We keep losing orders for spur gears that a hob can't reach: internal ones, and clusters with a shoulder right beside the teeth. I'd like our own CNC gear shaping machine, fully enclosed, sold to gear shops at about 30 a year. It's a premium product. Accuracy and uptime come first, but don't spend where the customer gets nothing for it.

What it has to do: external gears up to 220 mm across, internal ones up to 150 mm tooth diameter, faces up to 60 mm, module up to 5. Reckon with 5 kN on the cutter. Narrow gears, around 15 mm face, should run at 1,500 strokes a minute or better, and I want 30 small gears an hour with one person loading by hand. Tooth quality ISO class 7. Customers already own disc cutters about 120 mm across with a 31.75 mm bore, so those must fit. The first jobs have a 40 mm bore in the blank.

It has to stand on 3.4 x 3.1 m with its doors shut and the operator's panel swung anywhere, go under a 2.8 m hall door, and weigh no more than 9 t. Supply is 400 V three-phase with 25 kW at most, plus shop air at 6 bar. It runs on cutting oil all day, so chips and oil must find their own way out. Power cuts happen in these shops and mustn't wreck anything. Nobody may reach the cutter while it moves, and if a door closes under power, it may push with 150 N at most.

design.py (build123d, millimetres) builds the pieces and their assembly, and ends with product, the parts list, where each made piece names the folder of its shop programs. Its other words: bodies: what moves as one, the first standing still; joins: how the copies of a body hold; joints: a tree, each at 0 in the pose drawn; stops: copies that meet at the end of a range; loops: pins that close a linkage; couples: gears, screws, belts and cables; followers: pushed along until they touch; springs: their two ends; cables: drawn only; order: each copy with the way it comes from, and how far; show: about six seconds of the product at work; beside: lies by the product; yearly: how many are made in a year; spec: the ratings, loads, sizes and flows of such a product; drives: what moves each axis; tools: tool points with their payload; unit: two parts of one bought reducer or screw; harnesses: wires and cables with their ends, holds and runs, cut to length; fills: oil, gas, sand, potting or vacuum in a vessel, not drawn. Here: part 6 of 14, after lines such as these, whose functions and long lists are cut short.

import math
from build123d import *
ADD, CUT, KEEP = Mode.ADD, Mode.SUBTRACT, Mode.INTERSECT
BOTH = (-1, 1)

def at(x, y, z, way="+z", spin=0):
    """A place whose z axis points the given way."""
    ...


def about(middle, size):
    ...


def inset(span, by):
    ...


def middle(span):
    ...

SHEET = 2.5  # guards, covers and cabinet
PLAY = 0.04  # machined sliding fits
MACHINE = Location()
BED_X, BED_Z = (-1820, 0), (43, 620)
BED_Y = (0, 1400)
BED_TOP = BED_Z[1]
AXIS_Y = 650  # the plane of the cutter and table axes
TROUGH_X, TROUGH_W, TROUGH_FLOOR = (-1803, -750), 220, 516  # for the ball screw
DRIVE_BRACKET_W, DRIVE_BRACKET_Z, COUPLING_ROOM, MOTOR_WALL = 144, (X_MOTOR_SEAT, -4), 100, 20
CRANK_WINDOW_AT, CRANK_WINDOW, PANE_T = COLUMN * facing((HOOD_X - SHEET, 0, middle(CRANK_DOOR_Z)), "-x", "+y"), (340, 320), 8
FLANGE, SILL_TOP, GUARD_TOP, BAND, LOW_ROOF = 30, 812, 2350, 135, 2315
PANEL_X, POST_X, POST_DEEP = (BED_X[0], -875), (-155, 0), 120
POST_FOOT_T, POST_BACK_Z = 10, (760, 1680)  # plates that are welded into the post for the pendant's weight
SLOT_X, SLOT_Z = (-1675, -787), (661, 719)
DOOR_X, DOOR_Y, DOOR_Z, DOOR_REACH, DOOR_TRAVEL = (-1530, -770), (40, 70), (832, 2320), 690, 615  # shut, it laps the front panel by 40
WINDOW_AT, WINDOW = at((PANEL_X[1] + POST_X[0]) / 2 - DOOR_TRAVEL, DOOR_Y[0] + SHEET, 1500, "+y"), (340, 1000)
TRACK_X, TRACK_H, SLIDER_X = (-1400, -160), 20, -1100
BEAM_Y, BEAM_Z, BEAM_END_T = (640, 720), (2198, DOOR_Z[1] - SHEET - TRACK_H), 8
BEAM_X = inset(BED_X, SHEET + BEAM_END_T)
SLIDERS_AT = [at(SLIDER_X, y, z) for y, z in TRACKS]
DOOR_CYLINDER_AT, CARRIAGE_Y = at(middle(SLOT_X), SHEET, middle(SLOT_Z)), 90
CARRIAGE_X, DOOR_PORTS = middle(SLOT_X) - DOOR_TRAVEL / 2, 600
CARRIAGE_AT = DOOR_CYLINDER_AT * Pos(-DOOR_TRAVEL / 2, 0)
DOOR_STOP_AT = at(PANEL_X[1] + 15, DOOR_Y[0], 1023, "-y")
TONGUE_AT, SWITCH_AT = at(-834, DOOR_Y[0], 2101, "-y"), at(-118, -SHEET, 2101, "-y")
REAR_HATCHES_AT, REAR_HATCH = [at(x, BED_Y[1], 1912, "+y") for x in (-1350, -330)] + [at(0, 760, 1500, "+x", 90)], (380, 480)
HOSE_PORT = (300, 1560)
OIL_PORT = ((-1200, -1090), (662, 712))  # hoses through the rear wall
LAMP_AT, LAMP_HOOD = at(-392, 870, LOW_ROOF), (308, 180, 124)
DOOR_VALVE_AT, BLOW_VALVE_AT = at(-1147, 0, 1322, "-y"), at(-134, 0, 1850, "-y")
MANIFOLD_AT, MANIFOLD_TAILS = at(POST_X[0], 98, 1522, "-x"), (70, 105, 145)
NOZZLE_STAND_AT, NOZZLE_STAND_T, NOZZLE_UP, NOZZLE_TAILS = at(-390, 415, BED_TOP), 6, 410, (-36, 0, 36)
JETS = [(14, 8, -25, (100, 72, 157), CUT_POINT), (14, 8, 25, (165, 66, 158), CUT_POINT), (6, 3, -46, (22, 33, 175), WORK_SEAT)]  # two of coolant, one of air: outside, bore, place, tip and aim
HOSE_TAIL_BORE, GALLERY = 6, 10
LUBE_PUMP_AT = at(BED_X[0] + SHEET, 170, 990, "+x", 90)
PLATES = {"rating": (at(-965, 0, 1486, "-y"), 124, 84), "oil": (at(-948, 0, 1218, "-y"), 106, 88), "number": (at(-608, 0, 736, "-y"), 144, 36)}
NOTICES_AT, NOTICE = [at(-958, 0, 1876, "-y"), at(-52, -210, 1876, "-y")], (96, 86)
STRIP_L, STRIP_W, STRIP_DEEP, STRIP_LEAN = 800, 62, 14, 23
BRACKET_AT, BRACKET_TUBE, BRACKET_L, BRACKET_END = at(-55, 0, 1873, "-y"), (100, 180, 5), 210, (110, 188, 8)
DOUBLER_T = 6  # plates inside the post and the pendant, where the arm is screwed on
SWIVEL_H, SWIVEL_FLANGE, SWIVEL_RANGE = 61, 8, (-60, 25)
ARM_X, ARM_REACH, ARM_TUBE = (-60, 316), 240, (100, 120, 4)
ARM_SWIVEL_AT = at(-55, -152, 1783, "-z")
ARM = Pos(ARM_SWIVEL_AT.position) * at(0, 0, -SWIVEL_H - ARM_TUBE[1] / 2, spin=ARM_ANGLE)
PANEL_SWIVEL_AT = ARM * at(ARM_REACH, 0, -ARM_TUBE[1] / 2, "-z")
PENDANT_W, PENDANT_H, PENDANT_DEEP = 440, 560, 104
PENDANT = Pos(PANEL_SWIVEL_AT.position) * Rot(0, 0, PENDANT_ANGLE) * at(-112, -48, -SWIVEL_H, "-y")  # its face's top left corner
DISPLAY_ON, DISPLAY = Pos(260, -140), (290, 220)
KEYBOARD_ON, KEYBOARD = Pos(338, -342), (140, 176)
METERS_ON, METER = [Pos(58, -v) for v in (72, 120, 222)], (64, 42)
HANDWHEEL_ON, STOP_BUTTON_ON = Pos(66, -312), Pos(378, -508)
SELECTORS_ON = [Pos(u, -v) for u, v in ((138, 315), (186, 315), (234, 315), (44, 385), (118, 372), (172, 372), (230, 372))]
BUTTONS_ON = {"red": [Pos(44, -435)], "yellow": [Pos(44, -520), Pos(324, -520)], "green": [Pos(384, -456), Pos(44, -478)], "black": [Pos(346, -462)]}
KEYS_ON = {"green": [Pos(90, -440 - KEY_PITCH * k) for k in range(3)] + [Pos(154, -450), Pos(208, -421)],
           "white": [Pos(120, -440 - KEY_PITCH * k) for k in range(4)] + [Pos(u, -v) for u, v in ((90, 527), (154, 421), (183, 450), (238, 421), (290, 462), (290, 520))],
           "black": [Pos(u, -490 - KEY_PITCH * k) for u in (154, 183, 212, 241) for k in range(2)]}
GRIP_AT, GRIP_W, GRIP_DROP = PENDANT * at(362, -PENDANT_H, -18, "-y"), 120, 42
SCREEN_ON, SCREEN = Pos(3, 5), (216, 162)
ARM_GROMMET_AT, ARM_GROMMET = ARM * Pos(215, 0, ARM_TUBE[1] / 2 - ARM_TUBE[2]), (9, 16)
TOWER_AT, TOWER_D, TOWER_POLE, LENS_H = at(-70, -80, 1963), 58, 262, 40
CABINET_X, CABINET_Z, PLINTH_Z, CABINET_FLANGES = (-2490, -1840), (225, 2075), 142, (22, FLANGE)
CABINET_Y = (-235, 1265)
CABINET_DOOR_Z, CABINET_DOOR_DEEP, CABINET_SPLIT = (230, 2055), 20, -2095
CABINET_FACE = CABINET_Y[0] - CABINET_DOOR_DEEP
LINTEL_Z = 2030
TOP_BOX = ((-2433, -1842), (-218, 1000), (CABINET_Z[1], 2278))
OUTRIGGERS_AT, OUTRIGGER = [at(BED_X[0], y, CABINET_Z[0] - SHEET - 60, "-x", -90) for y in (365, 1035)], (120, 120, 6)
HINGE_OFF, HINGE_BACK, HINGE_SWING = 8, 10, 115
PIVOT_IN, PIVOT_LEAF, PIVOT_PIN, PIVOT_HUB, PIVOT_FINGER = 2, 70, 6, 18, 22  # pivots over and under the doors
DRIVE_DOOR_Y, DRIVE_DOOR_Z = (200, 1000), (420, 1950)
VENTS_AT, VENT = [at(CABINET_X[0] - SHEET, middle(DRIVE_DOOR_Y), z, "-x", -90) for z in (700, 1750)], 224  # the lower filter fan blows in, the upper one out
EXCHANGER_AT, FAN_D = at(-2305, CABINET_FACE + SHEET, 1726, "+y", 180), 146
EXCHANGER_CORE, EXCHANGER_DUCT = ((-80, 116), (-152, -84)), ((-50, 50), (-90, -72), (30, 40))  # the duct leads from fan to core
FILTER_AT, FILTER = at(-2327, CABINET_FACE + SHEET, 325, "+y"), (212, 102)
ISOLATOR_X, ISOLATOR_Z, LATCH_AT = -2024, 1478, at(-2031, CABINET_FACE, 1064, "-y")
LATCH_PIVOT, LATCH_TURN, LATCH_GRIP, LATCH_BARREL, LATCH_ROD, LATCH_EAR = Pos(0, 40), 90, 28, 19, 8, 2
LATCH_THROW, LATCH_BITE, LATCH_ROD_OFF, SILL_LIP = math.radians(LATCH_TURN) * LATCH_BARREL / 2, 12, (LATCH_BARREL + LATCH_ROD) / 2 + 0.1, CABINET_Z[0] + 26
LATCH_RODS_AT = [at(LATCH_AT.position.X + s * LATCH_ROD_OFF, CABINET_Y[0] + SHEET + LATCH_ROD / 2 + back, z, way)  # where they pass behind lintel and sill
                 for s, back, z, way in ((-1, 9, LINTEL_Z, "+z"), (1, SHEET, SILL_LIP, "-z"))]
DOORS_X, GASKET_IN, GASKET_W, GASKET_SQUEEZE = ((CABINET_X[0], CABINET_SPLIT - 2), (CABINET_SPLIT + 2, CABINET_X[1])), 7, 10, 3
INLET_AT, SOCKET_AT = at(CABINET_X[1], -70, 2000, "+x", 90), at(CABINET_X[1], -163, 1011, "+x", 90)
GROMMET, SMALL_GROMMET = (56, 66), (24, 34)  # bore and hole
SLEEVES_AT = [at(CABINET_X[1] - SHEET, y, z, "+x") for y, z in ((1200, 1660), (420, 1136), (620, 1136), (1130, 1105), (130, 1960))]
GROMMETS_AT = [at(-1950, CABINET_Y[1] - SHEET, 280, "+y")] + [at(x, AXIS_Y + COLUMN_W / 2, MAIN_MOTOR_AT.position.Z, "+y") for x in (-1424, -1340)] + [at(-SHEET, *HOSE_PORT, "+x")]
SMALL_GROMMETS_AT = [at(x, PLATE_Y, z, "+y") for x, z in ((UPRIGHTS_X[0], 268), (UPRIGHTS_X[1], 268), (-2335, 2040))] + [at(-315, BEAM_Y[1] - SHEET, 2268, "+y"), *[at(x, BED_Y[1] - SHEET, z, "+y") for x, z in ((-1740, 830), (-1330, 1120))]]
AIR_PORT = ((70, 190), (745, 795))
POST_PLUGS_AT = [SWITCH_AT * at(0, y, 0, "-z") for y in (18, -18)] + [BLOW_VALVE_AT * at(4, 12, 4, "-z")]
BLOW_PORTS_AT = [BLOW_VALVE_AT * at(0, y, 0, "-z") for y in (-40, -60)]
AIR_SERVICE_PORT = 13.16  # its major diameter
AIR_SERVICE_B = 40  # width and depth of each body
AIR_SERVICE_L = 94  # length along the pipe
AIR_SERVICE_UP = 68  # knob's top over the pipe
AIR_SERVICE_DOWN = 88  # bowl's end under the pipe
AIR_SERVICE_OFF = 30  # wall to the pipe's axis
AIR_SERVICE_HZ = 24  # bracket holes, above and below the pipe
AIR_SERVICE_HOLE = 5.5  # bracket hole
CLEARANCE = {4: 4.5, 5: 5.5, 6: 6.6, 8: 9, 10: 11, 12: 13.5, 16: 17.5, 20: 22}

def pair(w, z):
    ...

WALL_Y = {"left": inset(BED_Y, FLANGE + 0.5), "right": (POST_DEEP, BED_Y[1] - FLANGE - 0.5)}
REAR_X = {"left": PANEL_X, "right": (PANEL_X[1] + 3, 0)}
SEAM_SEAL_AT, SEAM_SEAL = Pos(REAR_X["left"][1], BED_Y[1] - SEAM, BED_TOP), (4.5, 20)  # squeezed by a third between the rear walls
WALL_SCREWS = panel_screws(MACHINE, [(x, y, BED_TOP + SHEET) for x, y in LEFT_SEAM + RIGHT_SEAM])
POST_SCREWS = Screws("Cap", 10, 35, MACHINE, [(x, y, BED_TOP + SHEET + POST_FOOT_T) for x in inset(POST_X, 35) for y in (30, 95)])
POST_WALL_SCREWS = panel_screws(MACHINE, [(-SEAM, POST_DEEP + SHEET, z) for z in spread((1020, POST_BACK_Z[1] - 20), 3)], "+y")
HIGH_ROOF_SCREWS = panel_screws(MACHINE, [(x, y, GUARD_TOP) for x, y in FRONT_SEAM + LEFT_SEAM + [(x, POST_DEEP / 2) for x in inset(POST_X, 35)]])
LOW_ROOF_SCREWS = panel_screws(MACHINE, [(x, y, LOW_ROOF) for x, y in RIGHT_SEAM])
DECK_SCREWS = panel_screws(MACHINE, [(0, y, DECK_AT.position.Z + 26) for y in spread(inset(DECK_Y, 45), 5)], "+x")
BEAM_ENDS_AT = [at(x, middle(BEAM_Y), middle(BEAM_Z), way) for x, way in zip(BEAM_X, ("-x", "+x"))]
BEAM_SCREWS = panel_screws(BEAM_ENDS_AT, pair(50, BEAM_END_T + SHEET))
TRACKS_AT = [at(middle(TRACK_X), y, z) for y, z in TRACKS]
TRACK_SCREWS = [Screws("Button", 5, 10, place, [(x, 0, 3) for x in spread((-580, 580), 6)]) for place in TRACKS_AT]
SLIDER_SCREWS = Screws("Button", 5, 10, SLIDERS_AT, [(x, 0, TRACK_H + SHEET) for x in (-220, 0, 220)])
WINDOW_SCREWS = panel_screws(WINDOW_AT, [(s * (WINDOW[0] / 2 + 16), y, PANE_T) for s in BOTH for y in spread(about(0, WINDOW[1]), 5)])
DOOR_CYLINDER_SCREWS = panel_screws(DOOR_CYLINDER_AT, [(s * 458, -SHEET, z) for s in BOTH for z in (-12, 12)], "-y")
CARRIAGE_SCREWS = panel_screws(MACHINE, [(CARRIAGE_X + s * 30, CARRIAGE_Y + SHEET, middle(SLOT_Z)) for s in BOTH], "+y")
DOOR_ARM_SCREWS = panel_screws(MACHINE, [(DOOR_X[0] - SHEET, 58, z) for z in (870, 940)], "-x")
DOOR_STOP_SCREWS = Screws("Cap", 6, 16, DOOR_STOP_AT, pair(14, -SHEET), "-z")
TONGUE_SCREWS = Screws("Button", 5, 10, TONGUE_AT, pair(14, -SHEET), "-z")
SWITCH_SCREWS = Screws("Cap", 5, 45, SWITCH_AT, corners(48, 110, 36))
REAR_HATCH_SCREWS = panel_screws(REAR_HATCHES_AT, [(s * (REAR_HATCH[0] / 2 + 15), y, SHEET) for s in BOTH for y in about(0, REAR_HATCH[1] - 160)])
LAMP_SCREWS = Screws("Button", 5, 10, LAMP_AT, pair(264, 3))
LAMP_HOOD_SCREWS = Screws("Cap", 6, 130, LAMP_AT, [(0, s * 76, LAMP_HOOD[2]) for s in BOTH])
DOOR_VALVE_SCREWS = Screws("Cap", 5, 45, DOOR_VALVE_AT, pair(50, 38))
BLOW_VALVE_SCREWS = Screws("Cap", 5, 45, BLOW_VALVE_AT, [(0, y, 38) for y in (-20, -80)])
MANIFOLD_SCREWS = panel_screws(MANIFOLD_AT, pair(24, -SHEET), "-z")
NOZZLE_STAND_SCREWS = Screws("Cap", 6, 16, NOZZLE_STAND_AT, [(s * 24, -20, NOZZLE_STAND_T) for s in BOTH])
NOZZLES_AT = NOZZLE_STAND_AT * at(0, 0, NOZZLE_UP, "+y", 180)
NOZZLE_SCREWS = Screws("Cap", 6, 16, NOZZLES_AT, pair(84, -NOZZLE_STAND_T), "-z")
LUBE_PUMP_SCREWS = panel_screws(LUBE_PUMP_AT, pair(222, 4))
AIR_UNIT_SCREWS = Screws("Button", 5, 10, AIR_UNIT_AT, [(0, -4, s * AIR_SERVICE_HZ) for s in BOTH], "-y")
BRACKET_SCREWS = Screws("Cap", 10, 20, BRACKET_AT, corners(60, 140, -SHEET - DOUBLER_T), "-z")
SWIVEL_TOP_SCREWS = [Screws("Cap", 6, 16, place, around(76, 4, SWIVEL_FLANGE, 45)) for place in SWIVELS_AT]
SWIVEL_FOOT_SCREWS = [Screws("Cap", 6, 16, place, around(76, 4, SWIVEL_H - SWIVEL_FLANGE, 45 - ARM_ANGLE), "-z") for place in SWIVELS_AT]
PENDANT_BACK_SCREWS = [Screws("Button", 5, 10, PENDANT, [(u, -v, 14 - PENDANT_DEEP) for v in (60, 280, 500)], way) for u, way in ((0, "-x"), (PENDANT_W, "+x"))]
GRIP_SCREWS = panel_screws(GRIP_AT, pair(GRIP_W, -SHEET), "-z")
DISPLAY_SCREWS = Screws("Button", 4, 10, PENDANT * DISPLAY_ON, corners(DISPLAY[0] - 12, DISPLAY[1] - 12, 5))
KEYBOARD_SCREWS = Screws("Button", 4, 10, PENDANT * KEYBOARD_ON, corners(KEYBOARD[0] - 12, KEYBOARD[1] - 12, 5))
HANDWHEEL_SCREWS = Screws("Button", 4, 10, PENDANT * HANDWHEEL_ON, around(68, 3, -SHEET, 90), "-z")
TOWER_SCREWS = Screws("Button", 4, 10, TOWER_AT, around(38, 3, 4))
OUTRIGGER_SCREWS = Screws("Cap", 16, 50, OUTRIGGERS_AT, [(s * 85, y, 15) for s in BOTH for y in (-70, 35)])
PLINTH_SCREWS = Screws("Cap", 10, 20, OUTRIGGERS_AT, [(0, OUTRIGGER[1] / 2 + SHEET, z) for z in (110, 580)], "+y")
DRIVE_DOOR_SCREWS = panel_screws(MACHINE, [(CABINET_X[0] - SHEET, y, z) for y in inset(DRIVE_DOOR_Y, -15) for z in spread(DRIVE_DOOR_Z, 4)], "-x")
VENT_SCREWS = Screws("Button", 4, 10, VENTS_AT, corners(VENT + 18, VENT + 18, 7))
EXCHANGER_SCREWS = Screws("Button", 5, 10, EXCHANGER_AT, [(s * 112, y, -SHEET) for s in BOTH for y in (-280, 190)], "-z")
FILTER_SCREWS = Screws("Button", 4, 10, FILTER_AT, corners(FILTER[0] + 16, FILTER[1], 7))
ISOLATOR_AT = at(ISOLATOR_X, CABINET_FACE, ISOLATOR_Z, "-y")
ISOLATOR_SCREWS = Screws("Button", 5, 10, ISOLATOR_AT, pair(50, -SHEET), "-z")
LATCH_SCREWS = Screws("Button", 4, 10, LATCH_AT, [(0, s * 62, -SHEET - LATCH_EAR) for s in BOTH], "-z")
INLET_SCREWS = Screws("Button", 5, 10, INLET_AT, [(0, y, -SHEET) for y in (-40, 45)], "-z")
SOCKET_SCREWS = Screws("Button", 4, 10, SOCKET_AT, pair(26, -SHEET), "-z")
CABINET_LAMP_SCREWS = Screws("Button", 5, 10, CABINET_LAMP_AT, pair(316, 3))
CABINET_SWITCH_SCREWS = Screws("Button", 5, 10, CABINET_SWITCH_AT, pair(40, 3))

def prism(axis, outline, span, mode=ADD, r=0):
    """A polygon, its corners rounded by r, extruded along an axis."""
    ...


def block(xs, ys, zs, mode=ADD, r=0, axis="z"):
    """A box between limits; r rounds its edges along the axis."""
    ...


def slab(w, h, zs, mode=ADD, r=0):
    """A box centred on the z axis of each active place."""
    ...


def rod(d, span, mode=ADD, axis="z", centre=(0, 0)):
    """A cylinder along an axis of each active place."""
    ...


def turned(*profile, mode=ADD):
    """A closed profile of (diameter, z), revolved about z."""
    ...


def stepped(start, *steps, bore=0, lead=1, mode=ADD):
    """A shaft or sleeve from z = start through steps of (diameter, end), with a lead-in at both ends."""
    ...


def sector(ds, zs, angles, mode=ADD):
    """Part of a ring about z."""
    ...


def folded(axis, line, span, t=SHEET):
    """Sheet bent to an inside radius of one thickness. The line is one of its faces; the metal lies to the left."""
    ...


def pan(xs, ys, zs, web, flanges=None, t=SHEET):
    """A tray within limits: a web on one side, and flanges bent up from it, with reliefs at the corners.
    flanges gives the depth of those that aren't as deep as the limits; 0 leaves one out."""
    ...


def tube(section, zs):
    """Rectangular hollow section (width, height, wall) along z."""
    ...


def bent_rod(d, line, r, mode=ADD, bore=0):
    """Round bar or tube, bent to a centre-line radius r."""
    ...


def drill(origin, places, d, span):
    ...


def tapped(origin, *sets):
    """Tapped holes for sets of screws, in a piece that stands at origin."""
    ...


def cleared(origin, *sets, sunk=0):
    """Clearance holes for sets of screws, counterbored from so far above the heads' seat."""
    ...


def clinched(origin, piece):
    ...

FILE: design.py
def make_corner_post():
    with BuildPart() as post:
        pan(POST_X, (0, POST_DEEP), (BED_TOP, GUARD_TOP - SHEET), "-y")
        with Locations(BRACKET_AT):
            rod(40, (-SHEET, 0), CUT)
        drill(MACHINE, POST_PLUGS_AT, 20, (0, 10))
        drill(MACHINE, BLOW_PORTS_AT, 14, (0, SHEET))
        cleared(MACHINE, POST_SCREWS, BRACKET_SCREWS, MANIFOLD_SCREWS)
        tapped(MACHINE, HIGH_ROOF_SCREWS, SWITCH_SCREWS, BLOW_VALVE_SCREWS)
    return post.part


def make_post_foot():
    with BuildPart() as foot:
        block(inset(POST_X, 2 * SHEET), (2 * SHEET, POST_DEEP - 2), (BED_TOP + SHEET, BED_TOP + SHEET + POST_FOOT_T), r=5)
        cleared(MACHINE, POST_SCREWS)
    return foot.part


def make_post_back():
    """Closes the post to a box, and ties it to the right wall."""
    with BuildPart() as back:
        block(inset(POST_X, SHEET), (POST_DEEP - SHEET, POST_DEEP), POST_BACK_Z)
        block((POST_X[0] + 15, -45), about(POST_DEEP, 10), about(MANIFOLD_AT.position.Z, 80), CUT, r=15, axis="y")  # to the manifold's screws
        tapped(MACHINE, POST_WALL_SCREWS)
    return back.part


def make_left_wall():
    with BuildPart() as wall:
        pan((BED_X[0], BED_X[0] + FLANGE), WALL_Y["left"], (BED_TOP, GUARD_TOP - SHEET), "-x")
        drill(MACHINE, SLEEVES_AT, GROMMET[1], (0, FLANGE))
        block(about(BED_X[0], 10), *AIR_PORT, CUT, r=20, axis="x")
        block(TROUGH_X, about(AXIS_Y, DRIVE_BRACKET_W), about(BED_TOP, 10), CUT)  # lets the infeed servo out
        cleared(MACHINE, WALL_SCREWS, BEAM_SCREWS)
        tapped(MACHINE, HIGH_ROOF_SCREWS, LUBE_PUMP_SCREWS)
    return wall.part


def make_right_wall():
    with BuildPart() as wall:
        pan((-FLANGE, 0), WALL_Y["right"], (BED_TOP, LOW_ROOF - SHEET), "+x")
        with Locations(REAR_HATCHES_AT[2]):
            slab(*REAR_HATCH, (-SHEET, 0), CUT, r=20)
        rod(GROMMET[1], (-SHEET, 0), CUT, "x", HOSE_PORT)
        cleared(MACHINE, WALL_SCREWS, BEAM_SCREWS, DECK_SCREWS, POST_WALL_SCREWS)
        tapped(MACHINE, LOW_ROOF_SCREWS, REAR_HATCH_SCREWS)
    return wall.part


def rear_wall(xs, top):
    with BuildPart() as wall:
        pan(xs, (BED_Y[1] - FLANGE, BED_Y[1]), (BED_TOP, top - SHEET), "+y")
        with Locations(*REAR_HATCHES_AT[:2]):
            slab(*REAR_HATCH, (-SHEET, 0), CUT, r=20)
        block(OIL_PORT[0], about(BED_Y[1], 10), OIL_PORT[1], CUT, r=20, axis="y")
        drill(MACHINE, SMALL_GROMMETS_AT[4:], SMALL_GROMMET[1], (0, SHEET))
        cleared(MACHINE, WALL_SCREWS)
        tapped(MACHINE, HIGH_ROOF_SCREWS, LOW_ROOF_SCREWS, REAR_HATCH_SCREWS, AIR_UNIT_SCREWS)
    return wall.part


def make_left_rear_wall():
    return rear_wall(REAR_X["left"], GUARD_TOP)


def make_right_rear_wall():
    return rear_wall(REAR_X["right"], LOW_ROOF)


def make_seam_seal():
    with BuildPart() as strip:  # the guard's other seams are close, and take a bead of sealant that isn't drawn
        block((0, SEAM_SEAL[0]), about(0, SEAM_SEAL[1]), (0, LOW_ROOF - SHEET - BED_TOP))
    return strip.part


def make_wall_hatch():
    with BuildPart() as hatch:
        slab(REAR_HATCH[0] + 56, REAR_HATCH[1] + 56, (0, SHEET), r=8)
        drill(REAR_HATCHES_AT[0], REAR_HATCH_SCREWS.first, CLEARANCE[6], (-SHEET, 0))
    return hatch.part


def make_column_roof():
    with BuildPart() as roof:
        pan(inset(PANEL_X, -SHEET - 0.2), inset(BED_Y, -SHEET - 0.2), (GUARD_TOP - BAND, GUARD_TOP), "+z", {"+x": GUARD_TOP - DOOR_Z[1] - 6, "-x": 60})
        cleared(MACHINE, HIGH_ROOF_SCREWS)
    return roof.part


def make_post_cap():
    with BuildPart() as cap:
        pan(inset(POST_X, -SHEET - 0.2), inset((0, POST_DEEP + SHEET), -SHEET - 0.2), (GUARD_TOP - BAND, GUARD_TOP), "+z", {"-x": GUARD_TOP - DOOR_Z[1] - 6, "+y": FLANGE})
        cleared(MACHINE, HIGH_ROOF_SCREWS)
    return cap.part


def make_work_roof():
    left, notch = REAR_X["right"][0], POST_X[0] + 2
    with BuildPart() as roof:
        prism("z", [(left, BED_Y[1]), (left, DOOR_REACH + 20), (notch, DOOR_REACH + 20), (notch, POST_DEEP + 1), (0, POST_DEEP + 1), (0, BED_Y[1])], (LOW_ROOF - SHEET, LOW_ROOF))
        folded("x", [(DOOR_REACH + 25, LOW_ROOF), (DOOR_REACH + 10, LOW_ROOF), (DOOR_REACH + 10, BEAM_Z[1])], (left, notch - 4))
        with Locations(LAMP_AT):
            slab(230, 100, (-SHEET, 0), CUT, r=10)
        cleared(MACHINE, LOW_ROOF_SCREWS)
        tapped(MACHINE, LAMP_SCREWS)
        clinched(MACHINE, "Work roof")
    return roof.part


def make_work_lamp():
    with BuildPart() as lamp:
        slab(280, 130, (0, 3), r=6)
        slab(244, 120, (3, 45), r=10)
        cleared(LAMP_AT, LAMP_SCREWS)
    return lamp.part


def make_lamp_hood():
    w, deep, h = LAMP_HOOD
    with BuildPart() as hood:
        pan(about(0, w), about(0, deep), (0, h), "+z")
        cleared(LAMP_AT, LAMP_HOOD_SCREWS)
    return hood.part


def make_roof_beam():
    (front, back), (low, top) = BEAM_Y, BEAM_Z
    with BuildPart() as beam:
        folded("x", [(front, low + 28), (front, low), (back, low), (back, top), (front, top), (front, top - 22)], BEAM_X)
        drill(MACHINE, SMALL_GROMMETS_AT[3:4], SMALL_GROMMET[1], (0, SHEET))  # for the lamp's cable
        tapped(MACHINE, TRACK_SCREWS[1])
    return beam.part


def make_beam_end():
    with BuildPart() as end:
        slab(BEAM_Z[1] - BEAM_Z[0] + 10, BEAM_Y[1] - BEAM_Y[0] + 10, (0, BEAM_END_T), r=4)
        tapped(BEAM_ENDS_AT[0], BEAM_SCREWS)
    return end.part


def name_plate(w, h):
    with BuildPart() as plate:
        slab(w, h, (0, 1), r=3)
    return plate.part


def make_rating_plate():
    return name_plate(*PLATES["rating"][1:])


def make_oil_chart_plate():
    return name_plate(*PLATES["oil"][1:])


def make_number_plate():
    return name_plate(*PLATES["number"][1:])


def make_notice_plate():
    return name_plate(*NOTICE)


def make_cylinder_cover():
    half = STRIP_W / 2
    with BuildPart() as cover:
        folded("z", [(-half, 0), (-half, -STRIP_DEEP), (half, -STRIP_DEEP), (half, 0)], (0, STRIP_L), 1.5)
        for z in (330, 735):
            block(about(0, 28), (-STRIP_DEEP, 0), about(z, 90), CUT, r=5, axis="y")  # for the air fittings
    return cover.part


# ---------------------------------------------------------------- work door
def make_door_leaf():
    with BuildPart() as leaf:
        pan(DOOR_X, DOOR_Y, DOOR_Z, "-y")
        with Locations(WINDOW_AT):
            slab(*WINDOW, (-SHEET, 0), CUT, r=30)
        tapped(MACHINE, WINDOW_SCREWS, DOOR_ARM_SCREWS)
        cleared(MACHINE, SLIDER_SCREWS, DOOR_STOP_SCREWS, TONGUE_SCREWS)
    return leaf.part


def make_door_roof():
    with BuildPart() as roof:
        pan(DOOR_X, (DOOR_Y[1], BEAM_Y[0] - 5), (DOOR_Z[1] - 40, DOOR_Z[1]), "+z", {"-y": 0, "+y": 0})
        block(inset(DOOR_X, 8), (BEAM_Y[0] - 5, DOOR_REACH), (DOOR_Z[1] - SHEET, DOOR_Z[1]))
        cleared(MACHINE, SLIDER_SCREWS)
    return roof.part


def make_window():
    with BuildPart() as window:
        slab(WINDOW[0] + 60, WINDOW[1] + 60, (0, PANE_T), r=15)
        cleared(WINDOW_AT, WINDOW_SCREWS)
    return window.part


def make_door_track():
    long = TRACK_X[1] - TRACK_X[0]
    with BuildPart() as track:
        slab(long, 28, (0, 16))
        slab(long, 22, (6, 13.5), CUT)
        slab(long, 14, (6, 16), CUT)
        cleared(TRACKS_AT[0], TRACK_SCREWS[0], sunk=4)
    return track.part


def make_door_slider():
    with BuildPart() as slider:
        slab(500, 21.9, (6.05, 13.45))
        slab(500, 13, (13.45, TRACK_H))
        tapped(SLIDERS_AT[0], SLIDER_SCREWS)
    return slider.part


def make_door_cylinder():
    room = about(0, DOOR_TRAVEL + 110)
    with BuildPart() as body:
        block(about(0, 940), (0, 44), about(0, 50), r=3, axis="x")
        block(about(0, 876), (-12, 0), about(0, 50))
        for s in BOTH:
            block(about(s * 395, 86), (-18, -12), about(0, 50))  # end caps
            block(about(0, 700), (-12, -8), about(s * 14, 5), CUT)  # sensor grooves
            rod(16, (-30, -12), axis="y", centre=(s * DOOR_PORTS / 2, 0))
        rod(16.1, room, CUT, "x", (20, 0))
        block(room, (20, 44), about(0, 8.1), CUT)
        tapped(DOOR_CYLINDER_AT, DOOR_CYLINDER_SCREWS)
    return body.part


def make_door_carriage():
    with BuildPart() as carriage:
        rod(16, about(0, 100), axis="x", centre=(20, 0))
        block(about(0, 80), (20, 46), about(0, 8))
        block(about(0, 100), (44.1, CARRIAGE_Y - SHEET), about(0, 44))
        tapped(CARRIAGE_AT, CARRIAGE_SCREWS)
    return carriage.part


def make_door_arm():
    with BuildPart() as arm:
        folded("z", [(CARRIAGE_X - 50, CARRIAGE_Y), (DOOR_X[0] - SHEET, CARRIAGE_Y), (DOOR_X[0] - SHEET, 46)], (middle(SLOT_Z) - 22, 960))
        block(about(DOOR_X[0], 18), (40, 100), (SLOT_Z[0], DOOR_Z[0] + 12), CUT)
        block(about(CARRIAGE_X, 100), (CARRIAGE_Y, CARRIAGE_Y + SHEET), (middle(SLOT_Z) - 22, SILL_TOP - 20))
        cleared(MACHINE, CARRIAGE_SCREWS, DOOR_ARM_SCREWS)
    return arm.part


def make_door_stop():
    with BuildPart() as stop:
        slab(30, 16, (0, 28), r=3)
        tapped(DOOR_STOP_AT, DOOR_STOP_SCREWS)
    return stop.part


def make_switch_tongue():
    with BuildPart() as tongue:
        slab(26, 40, (0, 12), r=4)
        slab(14, 20, (12, 54))
        block((0, 80), about(0, 12), (50, 53))
        tapped(TONGUE_AT, TONGUE_SCREWS)
    return tongue.part


def make_door_switch():
    with BuildPart() as switch:
        with Locations((0, -5)):
            slab(72, 146, (0, 36), r=5)
            slab(56, 70, (36, 42), r=4)
        rod(16, (36, 50), centre=(0, -62))  # key release
        block((-36, -12), about(0, 14), (7, 11), CUT)
        cleared(SWITCH_AT, SWITCH_SCREWS)
    return switch.part


def make_switch_plate():
    with BuildPart() as plate:
        prism("z", [(36, -78), (36, 80), (-134, 80), (-134, 16), (-36, 16), (-36, -78)], (-SHEET, 0), r=4)
        drill(SWITCH_AT, POST_PLUGS_AT[:2], 20, (0, SHEET))
        cleared(SWITCH_AT, SWITCH_SCREWS)
    return plate.part


def make_door_valve():
    with BuildPart() as valve:
        slab(72, 76, (0, 38), r=5)
        rod(10, (38, 78), axis="y", centre=(-16, 20))  # silencer
        for s in BOTH:
            rod(24, (s * 36, s * 66), axis="x", centre=(8, 20))
            rod(16, (-40, 8), axis="y", centre=(s * 55, 20))
        rod(14, (-56, -38), axis="y", centre=(0, 20))
        slab(38, 62, (38, 70), r=4)  # coil
        cleared(DOOR_VALVE_AT, DOOR_VALVE_SCREWS)
    return valve.part


def make_blow_valve():
    with BuildPart() as valve:
        block((-18, 18), (-100, -4), (0, 38), r=4)
        block((-92, -18), (-46, -4), (4, 38), r=4)
        rod(28, (-116, -46), axis="y", centre=(-62, 21))  # regulator
        rod(16, (-112, -92), axis="x", centre=(-22, 21))
        block((-80, 18), (-4, 28), (4, 40), r=12)  # coil
        cleared(BLOW_VALVE_AT, BLOW_VALVE_SCREWS)
    return valve.part


def make_air_service_unit():
    x = AIR_SERVICE_B / 2 + 7
    with BuildPart() as unit:
        with Locations((0, -AIR_SERVICE_OFF, 0)):
            Box(AIR_SERVICE_L, AIR_SERVICE_B, AIR_SERVICE_B * 0.7)
        with Locations((-x, -AIR_SERVICE_OFF, 0), (x, -AIR_SERVICE_OFF, 0)):
            Cylinder(AIR_SERVICE_B * 0.42, AIR_SERVICE_DOWN, align=(Align.CENTER, Align.CENTER, Align.MAX))  # bowls
        with Locations((-x, -AIR_SERVICE_OFF, 0)):
            Cylinder(AIR_SERVICE_B * 0.36, AIR_SERVICE_UP, align=(Align.CENTER, Align.CENTER, Align.MIN))  # knob
        with Locations((x, -AIR_SERVICE_OFF, 0)):
            Cylinder(AIR_SERVICE_B * 0.2, AIR_SERVICE_B * 0.9, align=(Align.CENTER, Align.CENTER, Align.MIN))  # drip dome
        with Locations(Location((-x, -AIR_SERVICE_OFF - AIR_SERVICE_B / 2 - 11, 0), (90, 0, 0))):
            Cylinder(20, 24)  # gauge
        with Locations(*[Location((s * (AIR_SERVICE_L / 2 - 4.5), -AIR_SERVICE_OFF, 0), (0, 90, 0)) for s in (-1, 1)]):
            Cylinder(AIR_SERVICE_PORT / 2, 9, mode=Mode.SUBTRACT)
        Box(AIR_SERVICE_HOLE * 2.4, 4, 2 * AIR_SERVICE_HZ + AIR_SERVICE_HOLE * 2.4, align=(Align.CENTER, Align.MAX, Align.CENTER))  # bracket
        Box(4, AIR_SERVICE_OFF, AIR_SERVICE_B * 0.6, align=(Align.CENTER, Align.MAX, Align.CENTER))
        with Locations(*[Location((0, -2, s * AIR_SERVICE_HZ), (90, 0, 0)) for s in (-1, 1)]):
            Cylinder(AIR_SERVICE_HOLE / 2, 4, mode=Mode.SUBTRACT)
    return unit.part

def make_lubrication_pump():
    with BuildPart() as pump:
        slab(240, 30, (0, 4), r=4)
        block(about(0, 200), (-150, 30), (0, 140), r=12, axis="y")
        block(about(0, 150), (30, 120), (10, 120), r=12, axis="y")
        cleared(LUBE_PUMP_AT, LUBE_PUMP_SCREWS)
    return pump.part


def make_coolant_manifold():
    with BuildPart() as manifold:
        slab(40, 36, (0, 160), r=3)
        rod(30, (20, 74), axis="x", centre=(0, 100))
        block((74, 84), about(0, 18), (70, 130))  # the valve's handle
        for z in MANIFOLD_TAILS:
            rod(20, (-56, -20), axis="x", centre=(0, z))
            rod(HOSE_TAIL_BORE, (-56, 0), CUT, "x", (0, z))
        rod(24, (18, 44), axis="y", centre=(0, 30))
        rod(GALLERY, (0, 44), CUT, "y", (0, 30))
        rod(GALLERY + 4, (22, 152), CUT)
        tapped(MANIFOLD_AT, MANIFOLD_SCREWS)
    return manifold.part


def make_nozzle_stand():
    with BuildPart() as stand:
        folded("x", [(-38, 0), (0, 0), (0, NOZZLE_UP)], about(0, 80), NOZZLE_STAND_T)
        block(about(0, 124), (-NOZZLE_STAND_T, 0), (NOZZLE_UP - 100, NOZZLE_UP + 14), r=12, axis="y")
        cleared(NOZZLE_STAND_AT, NOZZLE_STAND_SCREWS, NOZZLE_SCREWS)
    return stand.part


def make_nozzle_bar():
    with BuildPart() as bar:
        slab(110, 28, (0, 28), r=3)
        for d, bore, x, tip, aim in JETS:
            line = [(x, 0, 80), tuple(Vector(tip) - (Vector(aim) - Vector(tip)).normalized() * 40), tip]
            bent_rod(d, [(x, 0, 28), *line], 30)
            bent_rod(bore, [(x, 0, 16), *line], 30, CUT)
        for x in NOZZLE_TAILS:
            rod(20, (14, 34), axis="y", centre=(x, 14))
            rod(HOSE_TAIL_BORE, (0, 34), CUT, "y", (x, 14))
        rod(GALLERY, about(0, 76), CUT, "x", (0, 14))
        rod(4, (-55, -44), CUT, "x", (0, 20))
        tapped(NOZZLES_AT, NOZZLE_SCREWS)
    return bar.part


# ---------------------------------------------------------------- pendant
def make_arm_bracket():
    with BuildPart() as bracket:
        tube(BRACKET_TUBE, inset((0, BRACKET_L), BRACKET_END[2]))
        drill(BRACKET_AT, [ARM_SWIVEL_AT], 40, (-10, 0))
        drill(BRACKET_AT, [TOWER_AT], 20, (-10, 0))
        tapped(BRACKET_AT, SWIVEL_TOP_SCREWS[0], TOWER_SCREWS)
    return bracket.part


def make_bracket_foot():
    w, h, t = BRACKET_END
    with BuildPart() as foot:
        slab(w, h, (0, t), r=5)
        rod(40, (0, t), CUT)
        tapped(BRACKET_AT, BRACKET_SCREWS)
    return foot.part


def make_post_doubler():
    zs = (-SHEET - DOUBLER_T, -SHEET)
    with BuildPart() as doubler:
        block([x - BRACKET_AT.position.X for x in inset(POST_X, 2 * SHEET)], about(0, 300), zs, r=5)
        rod(40, zs, CUT)
        with Locations(BRACKET_AT.inverse() * BLOW_VALVE_AT * Pos(4, -32)):
            slab(24, 116, zs, CUT, r=6)  # for the blow valve's lines and screws
        cleared(BRACKET_AT, BRACKET_SCREWS)
    return doubler.part


def make_pendant_doubler():
    left, right = inset((0, PENDANT_W), SHEET + 0.3)
    with BuildPart() as doubler:
        prism("y", [(left, -6), (right, -6), (right, -70), (right - 18, -88), (left + 18, -88), (left, -70)], (-SHEET - DOUBLER_T, -SHEET))
        drill(PENDANT, [PANEL_SWIVEL_AT], 40, (SWIVEL_H, SWIVEL_H + 10))
        tapped(PENDANT, SWIVEL_FOOT_SCREWS[1])
    return doubler.part


def make_bracket_cap():
    w, h, t = BRACKET_END
    with BuildPart() as cap:
        slab(w, h, (0, t), r=5)
    return cap.part


def make_swivel_base():
    with BuildPart() as base:
        stepped(0, (92, SWIVEL_FLANGE), (62, 42), bore=40)
        stepped(13.9, (54.1, 26), (48.1, 42), lead=0, mode=CUT)
        sector((48, 64), (34, 42), (-SWIVEL_RANGE[1] - 15, 15 - SWIVEL_RANGE[0]), CUT)
        cleared(ARM_SWIVEL_AT, SWIVEL_TOP_SCREWS[0])
    return base.part


def make_swivel_rotor():
    with BuildPart() as rotor:
        stepped(14, (54, 26), (48, 42.1), (62, SWIVEL_H - SWIVEL_FLANGE), (92, SWIVEL_H), bore=40)
        sector((46, 62), (35, 43), (-15, 15))  # stop lug
        cleared(ARM_SWIVEL_AT, SWIVEL_FOOT_SCREWS[0])
    return rotor.part


def make_pendant_arm():
    with BuildPart() as arm:
        with Locations(at(0, 0, 0, "+x", 90)):
            tube(ARM_TUBE, ARM_X)
        drill(ARM, [ARM_SWIVEL_AT], 40, (SWIVEL_H, SWIVEL_H + 10))
        drill(ARM, [PANEL_SWIVEL_AT], 40, (-10, 0))
        drill(ARM, [ARM_GROMMET_AT], ARM_GROMMET[1], (0, ARM_TUBE[2]))
        tapped(ARM, SWIVEL_FOOT_SCREWS[0], SWIVEL_TOP_SCREWS[1])
    return arm.part


def make_arm_cap():
    with BuildPart() as cap:
        slab(*ARM_TUBE[:2], (0, SHEET), r=2 * ARM_TUBE[2])
    return cap.part


def make_pendant_case():
    through = (-SHEET, 0)
    with BuildPart() as case:
        pan((0, PENDANT_W), (-PENDANT_H, 0), (-PENDANT_DEEP, 0), "+z")
        for place, (w, h) in ((DISPLAY_ON, DISPLAY), (KEYBOARD_ON, KEYBOARD)):
            with Locations(place):
                slab(w - 24, h - 24, through, CUT, r=2)
        with Locations(*METERS_ON):
            slab(METER[0] - 6, METER[1] - 6, through, CUT)
        with Locations(STOP_BUTTON_ON, *SELECTORS_ON, *sum(BUTTONS_ON.values(), [])):
            rod(22.3, through, CUT)  # 22 hole
        with Locations(HANDWHEEL_ON, *sum(KEYS_ON.values(), [])):
            rod(16.2, through, CUT)
        drill(PENDANT, [PANEL_SWIVEL_AT], 40, (SWIVEL_H, SWIVEL_H + 10))
        tapped(PENDANT, DISPLAY_SCREWS, KEYBOARD_SCREWS)
        cleared(PENDANT, *PENDANT_BACK_SCREWS, HANDWHEEL_SCREWS, GRIP_SCREWS, SWIVEL_FOOT_SCREWS[1])
    return case.part


def make_pendant_bezel():
    with BuildPart() as bezel:
        slab(PENDANT_W - 10, PENDANT_H - 10, (0, SHEET), r=4)
        slab(PENDANT_W - 40, PENDANT_H - 34, (0, SHEET), CUT, r=3)
    return bezel.part


def make_pendant_back():
    with BuildPart() as back:
        pan(inset((0, PENDANT_W), SHEET), inset((-PENDANT_H, 0), SHEET + 0.3), (-PENDANT_DEEP, 24 - PENDANT_DEEP), "-z", {"-y": 0, "+y": 0})
        tapped(PENDANT, *PENDANT_BACK_SCREWS)
    return back.part


def make_bow_handle():
    with BuildPart() as grip:
        bent_rod(10, [(-GRIP_W / 2, 0, 0), *pair(GRIP_W, GRIP_DROP), (GRIP_W / 2, 0, 0)], 12)
        tapped(GRIP_AT, GRIP_SCREWS)
    return grip.part


def make_display_unit():
    with BuildPart() as unit:
        slab(*DISPLAY, (0, 5), r=4)
        slab(DISPLAY[0] - 26, DISPLAY[1] - 26, (-65, 0), r=2)
        with Locations(SCREEN_ON):
            slab(SCREEN[0] + 3, SCREEN[1] + 3, (2, 5), CUT)
        cleared(PENDANT * DISPLAY_ON, DISPLAY_SCREWS)
    return unit.part


def make_screen():
    with BuildPart() as screen:
        slab(*SCREEN, (2, 4))
    return screen.part


def make_soft_key_row():
    """It runs along the screen's foot and up its right side."""
    with BuildPart() as mat:
        add(key_mat(12, 1, 20.5, 0, 12, 11))
        with Locations((127, 97)):
            add(key_mat(1, 9, 0, 17.5, 12, 12))
        for xs, ys in (((116, 128), (0, 1)), ((127, 128), (0, 28))):
            block(xs, ys, (0, 0.5))
    return mat.part


def key_mat(across, down, pitch_x, pitch_y, w, h):
    """Keys that hang together by thin webs."""
    with BuildPart() as mat:
        with GridLocations(pitch_x, 0, across, 1):
            slab(1, (down - 1) * pitch_y + 1, (0, 0.5))
        slab((across - 1) * pitch_x + 1, 1, (0, 0.5))
        with GridLocations(pitch_x, pitch_y, across, down):
            slab(w, h, (0, 4))
    return mat.part


def make_keyboard():
    with BuildPart() as unit:
        slab(*KEYBOARD, (0, 5), r=4)
        slab(KEYBOARD[0] - 26, KEYBOARD[1] - 26, (-30, 0), r=2)
        cleared(PENDANT * KEYBOARD_ON, KEYBOARD_SCREWS)
    return unit.part


def make_keyboard_keys():
    return key_mat(6, 9, 19, 15.5, 15, 12)


def make_panel_meter():
    w, h = METER
    with BuildPart() as meter:
        slab(w, h, (0, 8), r=2)
        slab(w - 14, h - 20, (7, 8), CUT)
        slab(w - 6.4, h - 6.4, (-50, 0))
        prism("y", [(s * (w / 2 - by), z) for s, by, z in ((-1, 2.5, -SHEET), (1, 2.5, -SHEET), (1, 3.2, -10), (-1, 3.2, -10))], about(0, 12))  # barbs
    return meter.part


def make_handwheel():
    with BuildPart() as wheel:
        stepped(0, (80, 12), (62, 30), lead=2)
        rod(12, (30, 48), centre=(8, 20))
        with PolarLocations(32, 20):
            rod(5, (16, 30), CUT)
        tapped(PENDANT * HANDWHEEL_ON, HANDWHEEL_SCREWS)
    return wheel.part


def device_body(d):
    """What a panel device has in and behind its hole: neck, fixing ring and contacts."""
    stepped(-40, (d - 2, -SHEET - 6), (d + 1, -SHEET), (d, 0), lead=0)


def push_button():
    with BuildPart() as button:
        device_body(22)
        stepped(0, (29.5, 9), (23, 14))
    return button.part


def square_key():
    with BuildPart() as key:
        device_body(16)
        slab(24, 22, (0, 6), r=2)
        slab(19, 17, (6, 9), r=1.5)
    return key.part


def make_selector_switch():
    with BuildPart() as switch:
        device_body(22)
        stepped(0, (34, 3), (27, 13))
        with Locations(Rot(0, 0, 30)):
            slab(8, 30, (13, 26), r=3)
    return switch.part


def make_stop_button():
    with BuildPart() as button:
        device_body(22)
        stepped(0, (58, 2), (29.5, 20), lead=0.5)
    return button.part


def make_stop_button_head():
    with BuildPart() as head:
        rod(42, (20, 39))
        fillet(head.edges().sort_by(Axis.Z)[-1], 9)
    return head.part


def make_red_button():
    return push_button()


def make_yellow_button():
    return push_button()


def make_green_button():
    return push_button()


def make_black_button():
    return push_button()


def make_green_key():
    return square_key()


def make_white_key():
    return square_key()


def make_black_key():
    return square_key()


def make_tower_pole():
    with BuildPart() as pole:
        turned((0, 0), (50, 0), (50, 4), (22, 4), (22, TOWER_POLE), (40, TOWER_POLE), (TOWER_D, TOWER_POLE + 12), (TOWER_D, TOWER_POLE + 24), (6, TOWER_POLE + 24),
               (6, TOWER_POLE), (12, TOWER_POLE), (12, 4), (0, 4))
        cleared(TOWER_AT, TOWER_SCREWS)
    return pole.part


def tower_lens():
    with BuildPart() as lens:
        stepped(0, (TOWER_D, LENS_H), bore=6.1, lead=1.5)
        rod(11, (LENS_H - 6, LENS_H), CUT)
    return lens.part


def make_green_lens():
    return tower_lens()


def make_amber_lens():
    return tower_lens()


def make_red_lens():
    return tower_lens()


# ---------------------------------------------------------------- cabinet
def make_outrigger():
    with BuildPart() as beam:
        tube(OUTRIGGER, (15, 640))
        tapped(OUTRIGGERS_AT[0], PLINTH_SCREWS)
    return beam.part


def make_outrigger_foot():
    with BuildPart() as foot:
        slab(220, 200, (0, 15), r=8)
        cleared(OUTRIGGERS_AT[0], OUTRIGGER_SCREWS)
    return foot.part


def make_cabinet_plinth():
    with BuildPart() as plinth:
        pan(CABINET_X, (CABINET_FACE + 6, CABINET_Y[1]), (PLINTH_Z, CABINET_Z[0]), "+z")
        for place in OUTRIGGERS_AT:
            block(about(CABINET_X[1], 20), about(place.position.Y, 230), (PLINTH_Z, CABINET_Z[0]), CUT)
        cleared(MACHINE, PLINTH_SCREWS)
        clinched(MACHINE, "Cabinet plinth")
    return plinth.part


def make_cabinet_right_side():
    with BuildPart() as side:
        pan((CABINET_X[1] - CABINET_FLANGES[1], CABINET_X[1]), (CABINET_Y[0], CABINET_Y[1] - SHEET), (CABINET_Z[0], CABINET_Z[1] - SHEET), "+x")
        drill(MACHINE, SLEEVES_AT, GROMMET[1], (0, SHEET))
        drill(MACHINE, [INLET_AT], 32, (-SHEET, 0))
        drill(MACHINE, [SOCKET_AT], 12, (-SHEET, 0))
        cleared(MACHINE, INLET_SCREWS, SOCKET_SCREWS)
    return side.part


def make_cabinet_left_side():
    with BuildPart() as side:
        pan((CABINET_X[0], CABINET_X[0] + CABINET_FLANGES[0]), (CABINET_Y[0], CABINET_Y[1] - SHEET), (CABINET_Z[0], CABINET_Z[1] - SHEET), "-x")
        block(about(CABINET_X[0], 10), DRIVE_DOOR_Y, DRIVE_DOOR_Z, CUT, r=20, axis="x")
        tapped(MACHINE, DRIVE_DOOR_SCREWS)
    return side.part


def make_drive_cover():
    with BuildPart() as cover:
        block((CABINET_X[0] - SHEET, CABINET_X[0]), inset(DRIVE_DOOR_Y, -30), inset(DRIVE_DOOR_Z, -30), r=8, axis="x")
        with Locations(*VENTS_AT):
            slab(VENT, VENT, (-SHEET, 0), CUT)
        cleared(MACHINE, DRIVE_DOOR_SCREWS)
        tapped(MACHINE, VENT_SCREWS)
    return cover.part


def make_filter_fan():
    with BuildPart() as fan:
        slab(VENT + 34, VENT + 34, (0, 7), r=6)
        slab(VENT - 1, VENT - 1, (-30, 0))
        rod(170, (-100, -30))
        with GridLocations(0, 20, 1, 10):
            slab(200, 11, (-4, 7), CUT)
        drill(VENTS_AT[0], VENT_SCREWS.first, CLEARANCE[4], (-7, 0))
    return fan.part


def make_cabinet_back():
    with BuildPart() as back:
        block(inset(CABINET_X, 5), (CABINET_Y[1] - SHEET, CABINET_Y[1]), (CABINET_Z[0], CABINET_Z[1] - SHEET))
        drill(MACHINE, GROMMETS_AT[:1], GROMMET[1], (0, SHEET))
    return back.part


def make_cabinet_roof():
    edge = CABINET_FACE - 8
    with BuildPart() as roof:
        folded("x", [(CABINET_Y[1], CABINET_Z[1]), (edge, CABINET_Z[1]), (edge, CABINET_DOOR_Z[1] + 4)], CABINET_X)
    return roof.part


def make_cabinet_hood():
    xs, ys, zs = TOP_BOX
    with BuildPart() as hood:
        pan(xs, ys, zs, "+z")
    return hood.part


def make_cabinet_lintel():
    face = CABINET_Y[0] + SHEET
    with BuildPart() as lintel:
        folded("x", [(face, CABINET_Z[1] - 2 * SHEET - 1), (face, LINTEL_Z), (face + 50, LINTEL_Z)], inset(CABINET_X, 6))
        drill(MACHINE, [LATCH_RODS_AT[0] * Pos(0, 2)], LATCH_ROD + 4, (0, SHEET))
        tapped(MACHINE, CABINET_LAMP_SCREWS, CABINET_SWITCH_SCREWS)
    return lintel.part


def make_wide_cabinet_door():
    with BuildPart() as door:
        pan(DOORS_X[0], (CABINET_FACE, CABINET_Y[0]), CABINET_DOOR_Z, "-y")
        with BuildSketch(Plane(EXCHANGER_AT)):  # the fan's opening with its cross, and two louvre slots
            RectangleRounded(FAN_D + 6, FAN_D, 14)
            for angle in (45, -60):
                Rectangle(2 * FAN_D, 9, rotation=angle, mode=CUT)
            Circle(14, mode=CUT)
            with Locations((18, -100), (18, -136)):
                RectangleRounded(190, 22, 5)
        extrude(amount=-SHEET, mode=CUT)
        with Locations(FILTER_AT):
            slab(*FILTER, (-SHEET, 0), CUT, r=8)
        cleared(MACHINE, EXCHANGER_SCREWS)
        tapped(MACHINE, FILTER_SCREWS)
    return door.part


def make_narrow_cabinet_door():
    with BuildPart() as door:
        pan(DOORS_X[1], (CABINET_FACE, CABINET_Y[0]), CABINET_DOOR_Z, "-y")
        drill(MACHINE, [ISOLATOR_AT, LATCH_AT * LATCH_PIVOT], 20, (-SHEET, 0))
        cleared(MACHINE, ISOLATOR_SCREWS, LATCH_SCREWS)
    return door.part


def pivot_seat(gap):
    """The fixed half of a cabinet door's pivot, in the gap over or under the door."""
    zs = (SHEET + PLAY, gap)
    with BuildPart() as seat:
        block((0, PIVOT_LEAF), about(0, CABINET_DOOR_DEEP), zs)
        rod(PIVOT_HUB, zs)
        rod(PIVOT_PIN - PLAY, (0.2, gap))
    return seat.part


def make_lower_pivot_seat():
    return pivot_seat(CABINET_DOOR_Z[0] - CABINET_Z[0])


def make_upper_pivot_seat():
    return pivot_seat(CABINET_Z[1] - SHEET - CABINET_DOOR_Z[1])


def make_pivot_leaf():
    """When the door is open, its finger meets the cabinet's side."""
    zs = about(0, SHEET)
    finger = [Vector(-u, v).rotate(Axis.Z, HINGE_SWING) for u, v in ((PIVOT_IN, 0), (PIVOT_IN, PIVOT_FINGER), (8, PIVOT_FINGER), (8, 0))]
    with BuildPart() as leaf:
        block((0, PIVOT_LEAF), about(0, 16), zs, r=2)
        rod(PIVOT_HUB, zs)
        prism("z", [(p.X, p.Y) for p in finger], zs, r=2)
        rod(PIVOT_PIN, zs, CUT)
    return leaf.part


def make_hinge_frame_half():
    with BuildPart() as half:
        stepped(-35, (13, 0), (7, 22), (9, 27))
        block((HINGE_OFF - 3, HINGE_OFF), (0, 42), (-34, -1))
        horn = [Vector(u, v).rotate(Axis.Z, -HINGE_SWING) for u, v in ((-4, 0), (4, 0), (4, -HINGE_BACK), (24, -HINGE_BACK), (24, -HINGE_BACK - 4), (-4, -HINGE_BACK - 4))]
        prism("z", [(p.X, p.Y) for p in horn], (-34, -1), r=1)  # the open door's face meets it
    return half.part


def make_hinge_door_half():
    with BuildPart() as half:
        stepped(0.05, (13, 35), lead=0)
        block((HINGE_OFF - 3, HINGE_OFF), (-4, 8), (8, 35))
        stepped(0, (7.1, 21.95), (9.1, 27.1), lead=0, mode=CUT)
    return half.part


def make_heat_exchanger():
    with BuildPart() as unit:
        block(about(0, 250), (-300, 215), (0, 85), r=4)
        slab(FAN_D + 10, FAN_D + 4, (0, 40), CUT)
        block(*EXCHANGER_CORE, (0, 40), CUT)
        block(*EXCHANGER_DUCT, CUT)
        tapped(EXCHANGER_AT, EXCHANGER_SCREWS)
    return unit.part


def make_exchanger_fan():
    with BuildPart() as fan:
        slab(FAN_D + 10, FAN_D + 4, (2, 40))
        stepped(2, (FAN_D - 6, 38), bore=52, lead=0, mode=CUT)
        with PolarLocations(46, 5):
            with Locations(Pos(0, 0, 20) * Rot(35, 0, 0)):
                slab(50, 36, about(0, 2))
        block(*EXCHANGER_CORE, (12, 40))
        block(*EXCHANGER_DUCT)
    return fan.part


def make_door_filter():
    with BuildPart() as mat:
        slab(FILTER[0] + 28, FILTER[1] + 22, (0, 7), r=4)
        with GridLocations(0, 12, 1, 8):
            slab(FILTER[0] - 12, 7, (0, 2), CUT)
        cleared(FILTER_AT, FILTER_SCREWS)
    return mat.part


def make_isolator_handle():
    with BuildPart() as handle:
        turned((0, -60), (12, -60), (12, 0), (72, 0), (70, 14), (52, 22), (48, 46), (0, 46))
        prism("z", [(-15, 18), (-8, -88), (8, -88), (15, 18)], (32, 52), r=6)
        tapped(ISOLATOR_AT, ISOLATOR_SCREWS)
    return handle.part


def make_cabinet_latch():
    with BuildPart() as latch:
        slab(28, 146, (0, 11), r=10)
        with Locations(LATCH_PIVOT):
            rod(LATCH_BARREL, (0.1 - LATCH_GRIP, 0))
            rod(10.1, (-LATCH_GRIP, 11), CUT)
            add(latch_lug(LATCH_TURN, 0.1), mode=CUT)
        tapped(LATCH_AT, LATCH_SCREWS)
    return latch.part


def latch_lug(turn=0, play=0):
    """The handle's stop lug, or the room that it turns in."""
    with BuildPart(mode=Mode.PRIVATE) as lug:
        sector((8, LATCH_BARREL + play), (-LATCH_GRIP, 4 + play - LATCH_GRIP), (0, 40 + turn))
    return lug.part


def make_latch_handle():
    with BuildPart() as handle:
        block(about(0, 18), (-102, 22), (11.1, 17), r=8)
        rod(11, (16, 17), CUT, centre=(0, -88))  # lock
        rod(10, (-LATCH_GRIP, 12))
        rod(LATCH_BARREL, (-LATCH_GRIP - 12, -LATCH_GRIP))  # pinion
        add(latch_lug())
    return handle.part


def make_latch_gear():
    with BuildPart() as gear:
        slab(20, 146, (-SHEET - LATCH_EAR, -SHEET), r=4)
        with Locations(LATCH_PIVOT):
            slab(44, 76, (-46, -SHEET), r=4)
            rod(LATCH_BARREL + 3, (-42, 0), CUT)
        drill(LATCH_AT, LATCH_RODS_AT, LATCH_ROD + 0.2, (-1000, 0))
        cleared(LATCH_AT, LATCH_SCREWS, sunk=50)
    return gear.part


def latch_rod(place):
    """Its cone draws the door onto the gasket."""
    start = -abs(place.position.Z - (LATCH_AT * LATCH_PIVOT).position.Z) - 4
    with BuildPart() as bar:
        turned((0, start), (LATCH_ROD, start), (LATCH_ROD, LATCH_BITE - 8), (1.5, LATCH_BITE), (0, LATCH_BITE))
    return bar.part


def make_upper_latch_rod():
    return latch_rod(LATCH_RODS_AT[0])


def make_lower_latch_rod():
    return latch_rod(LATCH_RODS_AT[1])


def rod_guide(place):
    door = (place.inverse() * Pos(0, CABINET_FACE + SHEET)).position.Y
    with BuildPart() as guide:
        block(about(0, 18), sorted((door, -math.copysign(9, door))), (-30, -18))
        rod(LATCH_ROD + 0.2, (-30, 0), CUT)
    return guide.part


def make_upper_rod_guide():
    return rod_guide(LATCH_RODS_AT[0])


def make_lower_rod_guide():
    return rod_guide(LATCH_RODS_AT[1])


def make_cabinet_sill():
    face = CABINET_Y[0] + SHEET
    with BuildPart() as sill:
        folded("x", [(face, SILL_LIP), (face, CABINET_Z[0]), (face + 26, CABINET_Z[0])], [x - s * (flange + 0.3) for x, s, flange in zip(CABINET_X, BOTH, CABINET_FLANGES)])
    return sill.part


def make_overlap_strip():
    """On the wide door's edge: the narrow door seals on it, and holds it shut."""
    edge, face = DOORS_X[0][1] - SHEET, CABINET_Y[0] + SHEET
    with BuildPart() as strip:
        folded("z", [(edge, CABINET_FACE + 6), (edge, face), (edge + 28, face)], (CABINET_Z[0] + 29, LINTEL_Z - 3))
    return strip.part
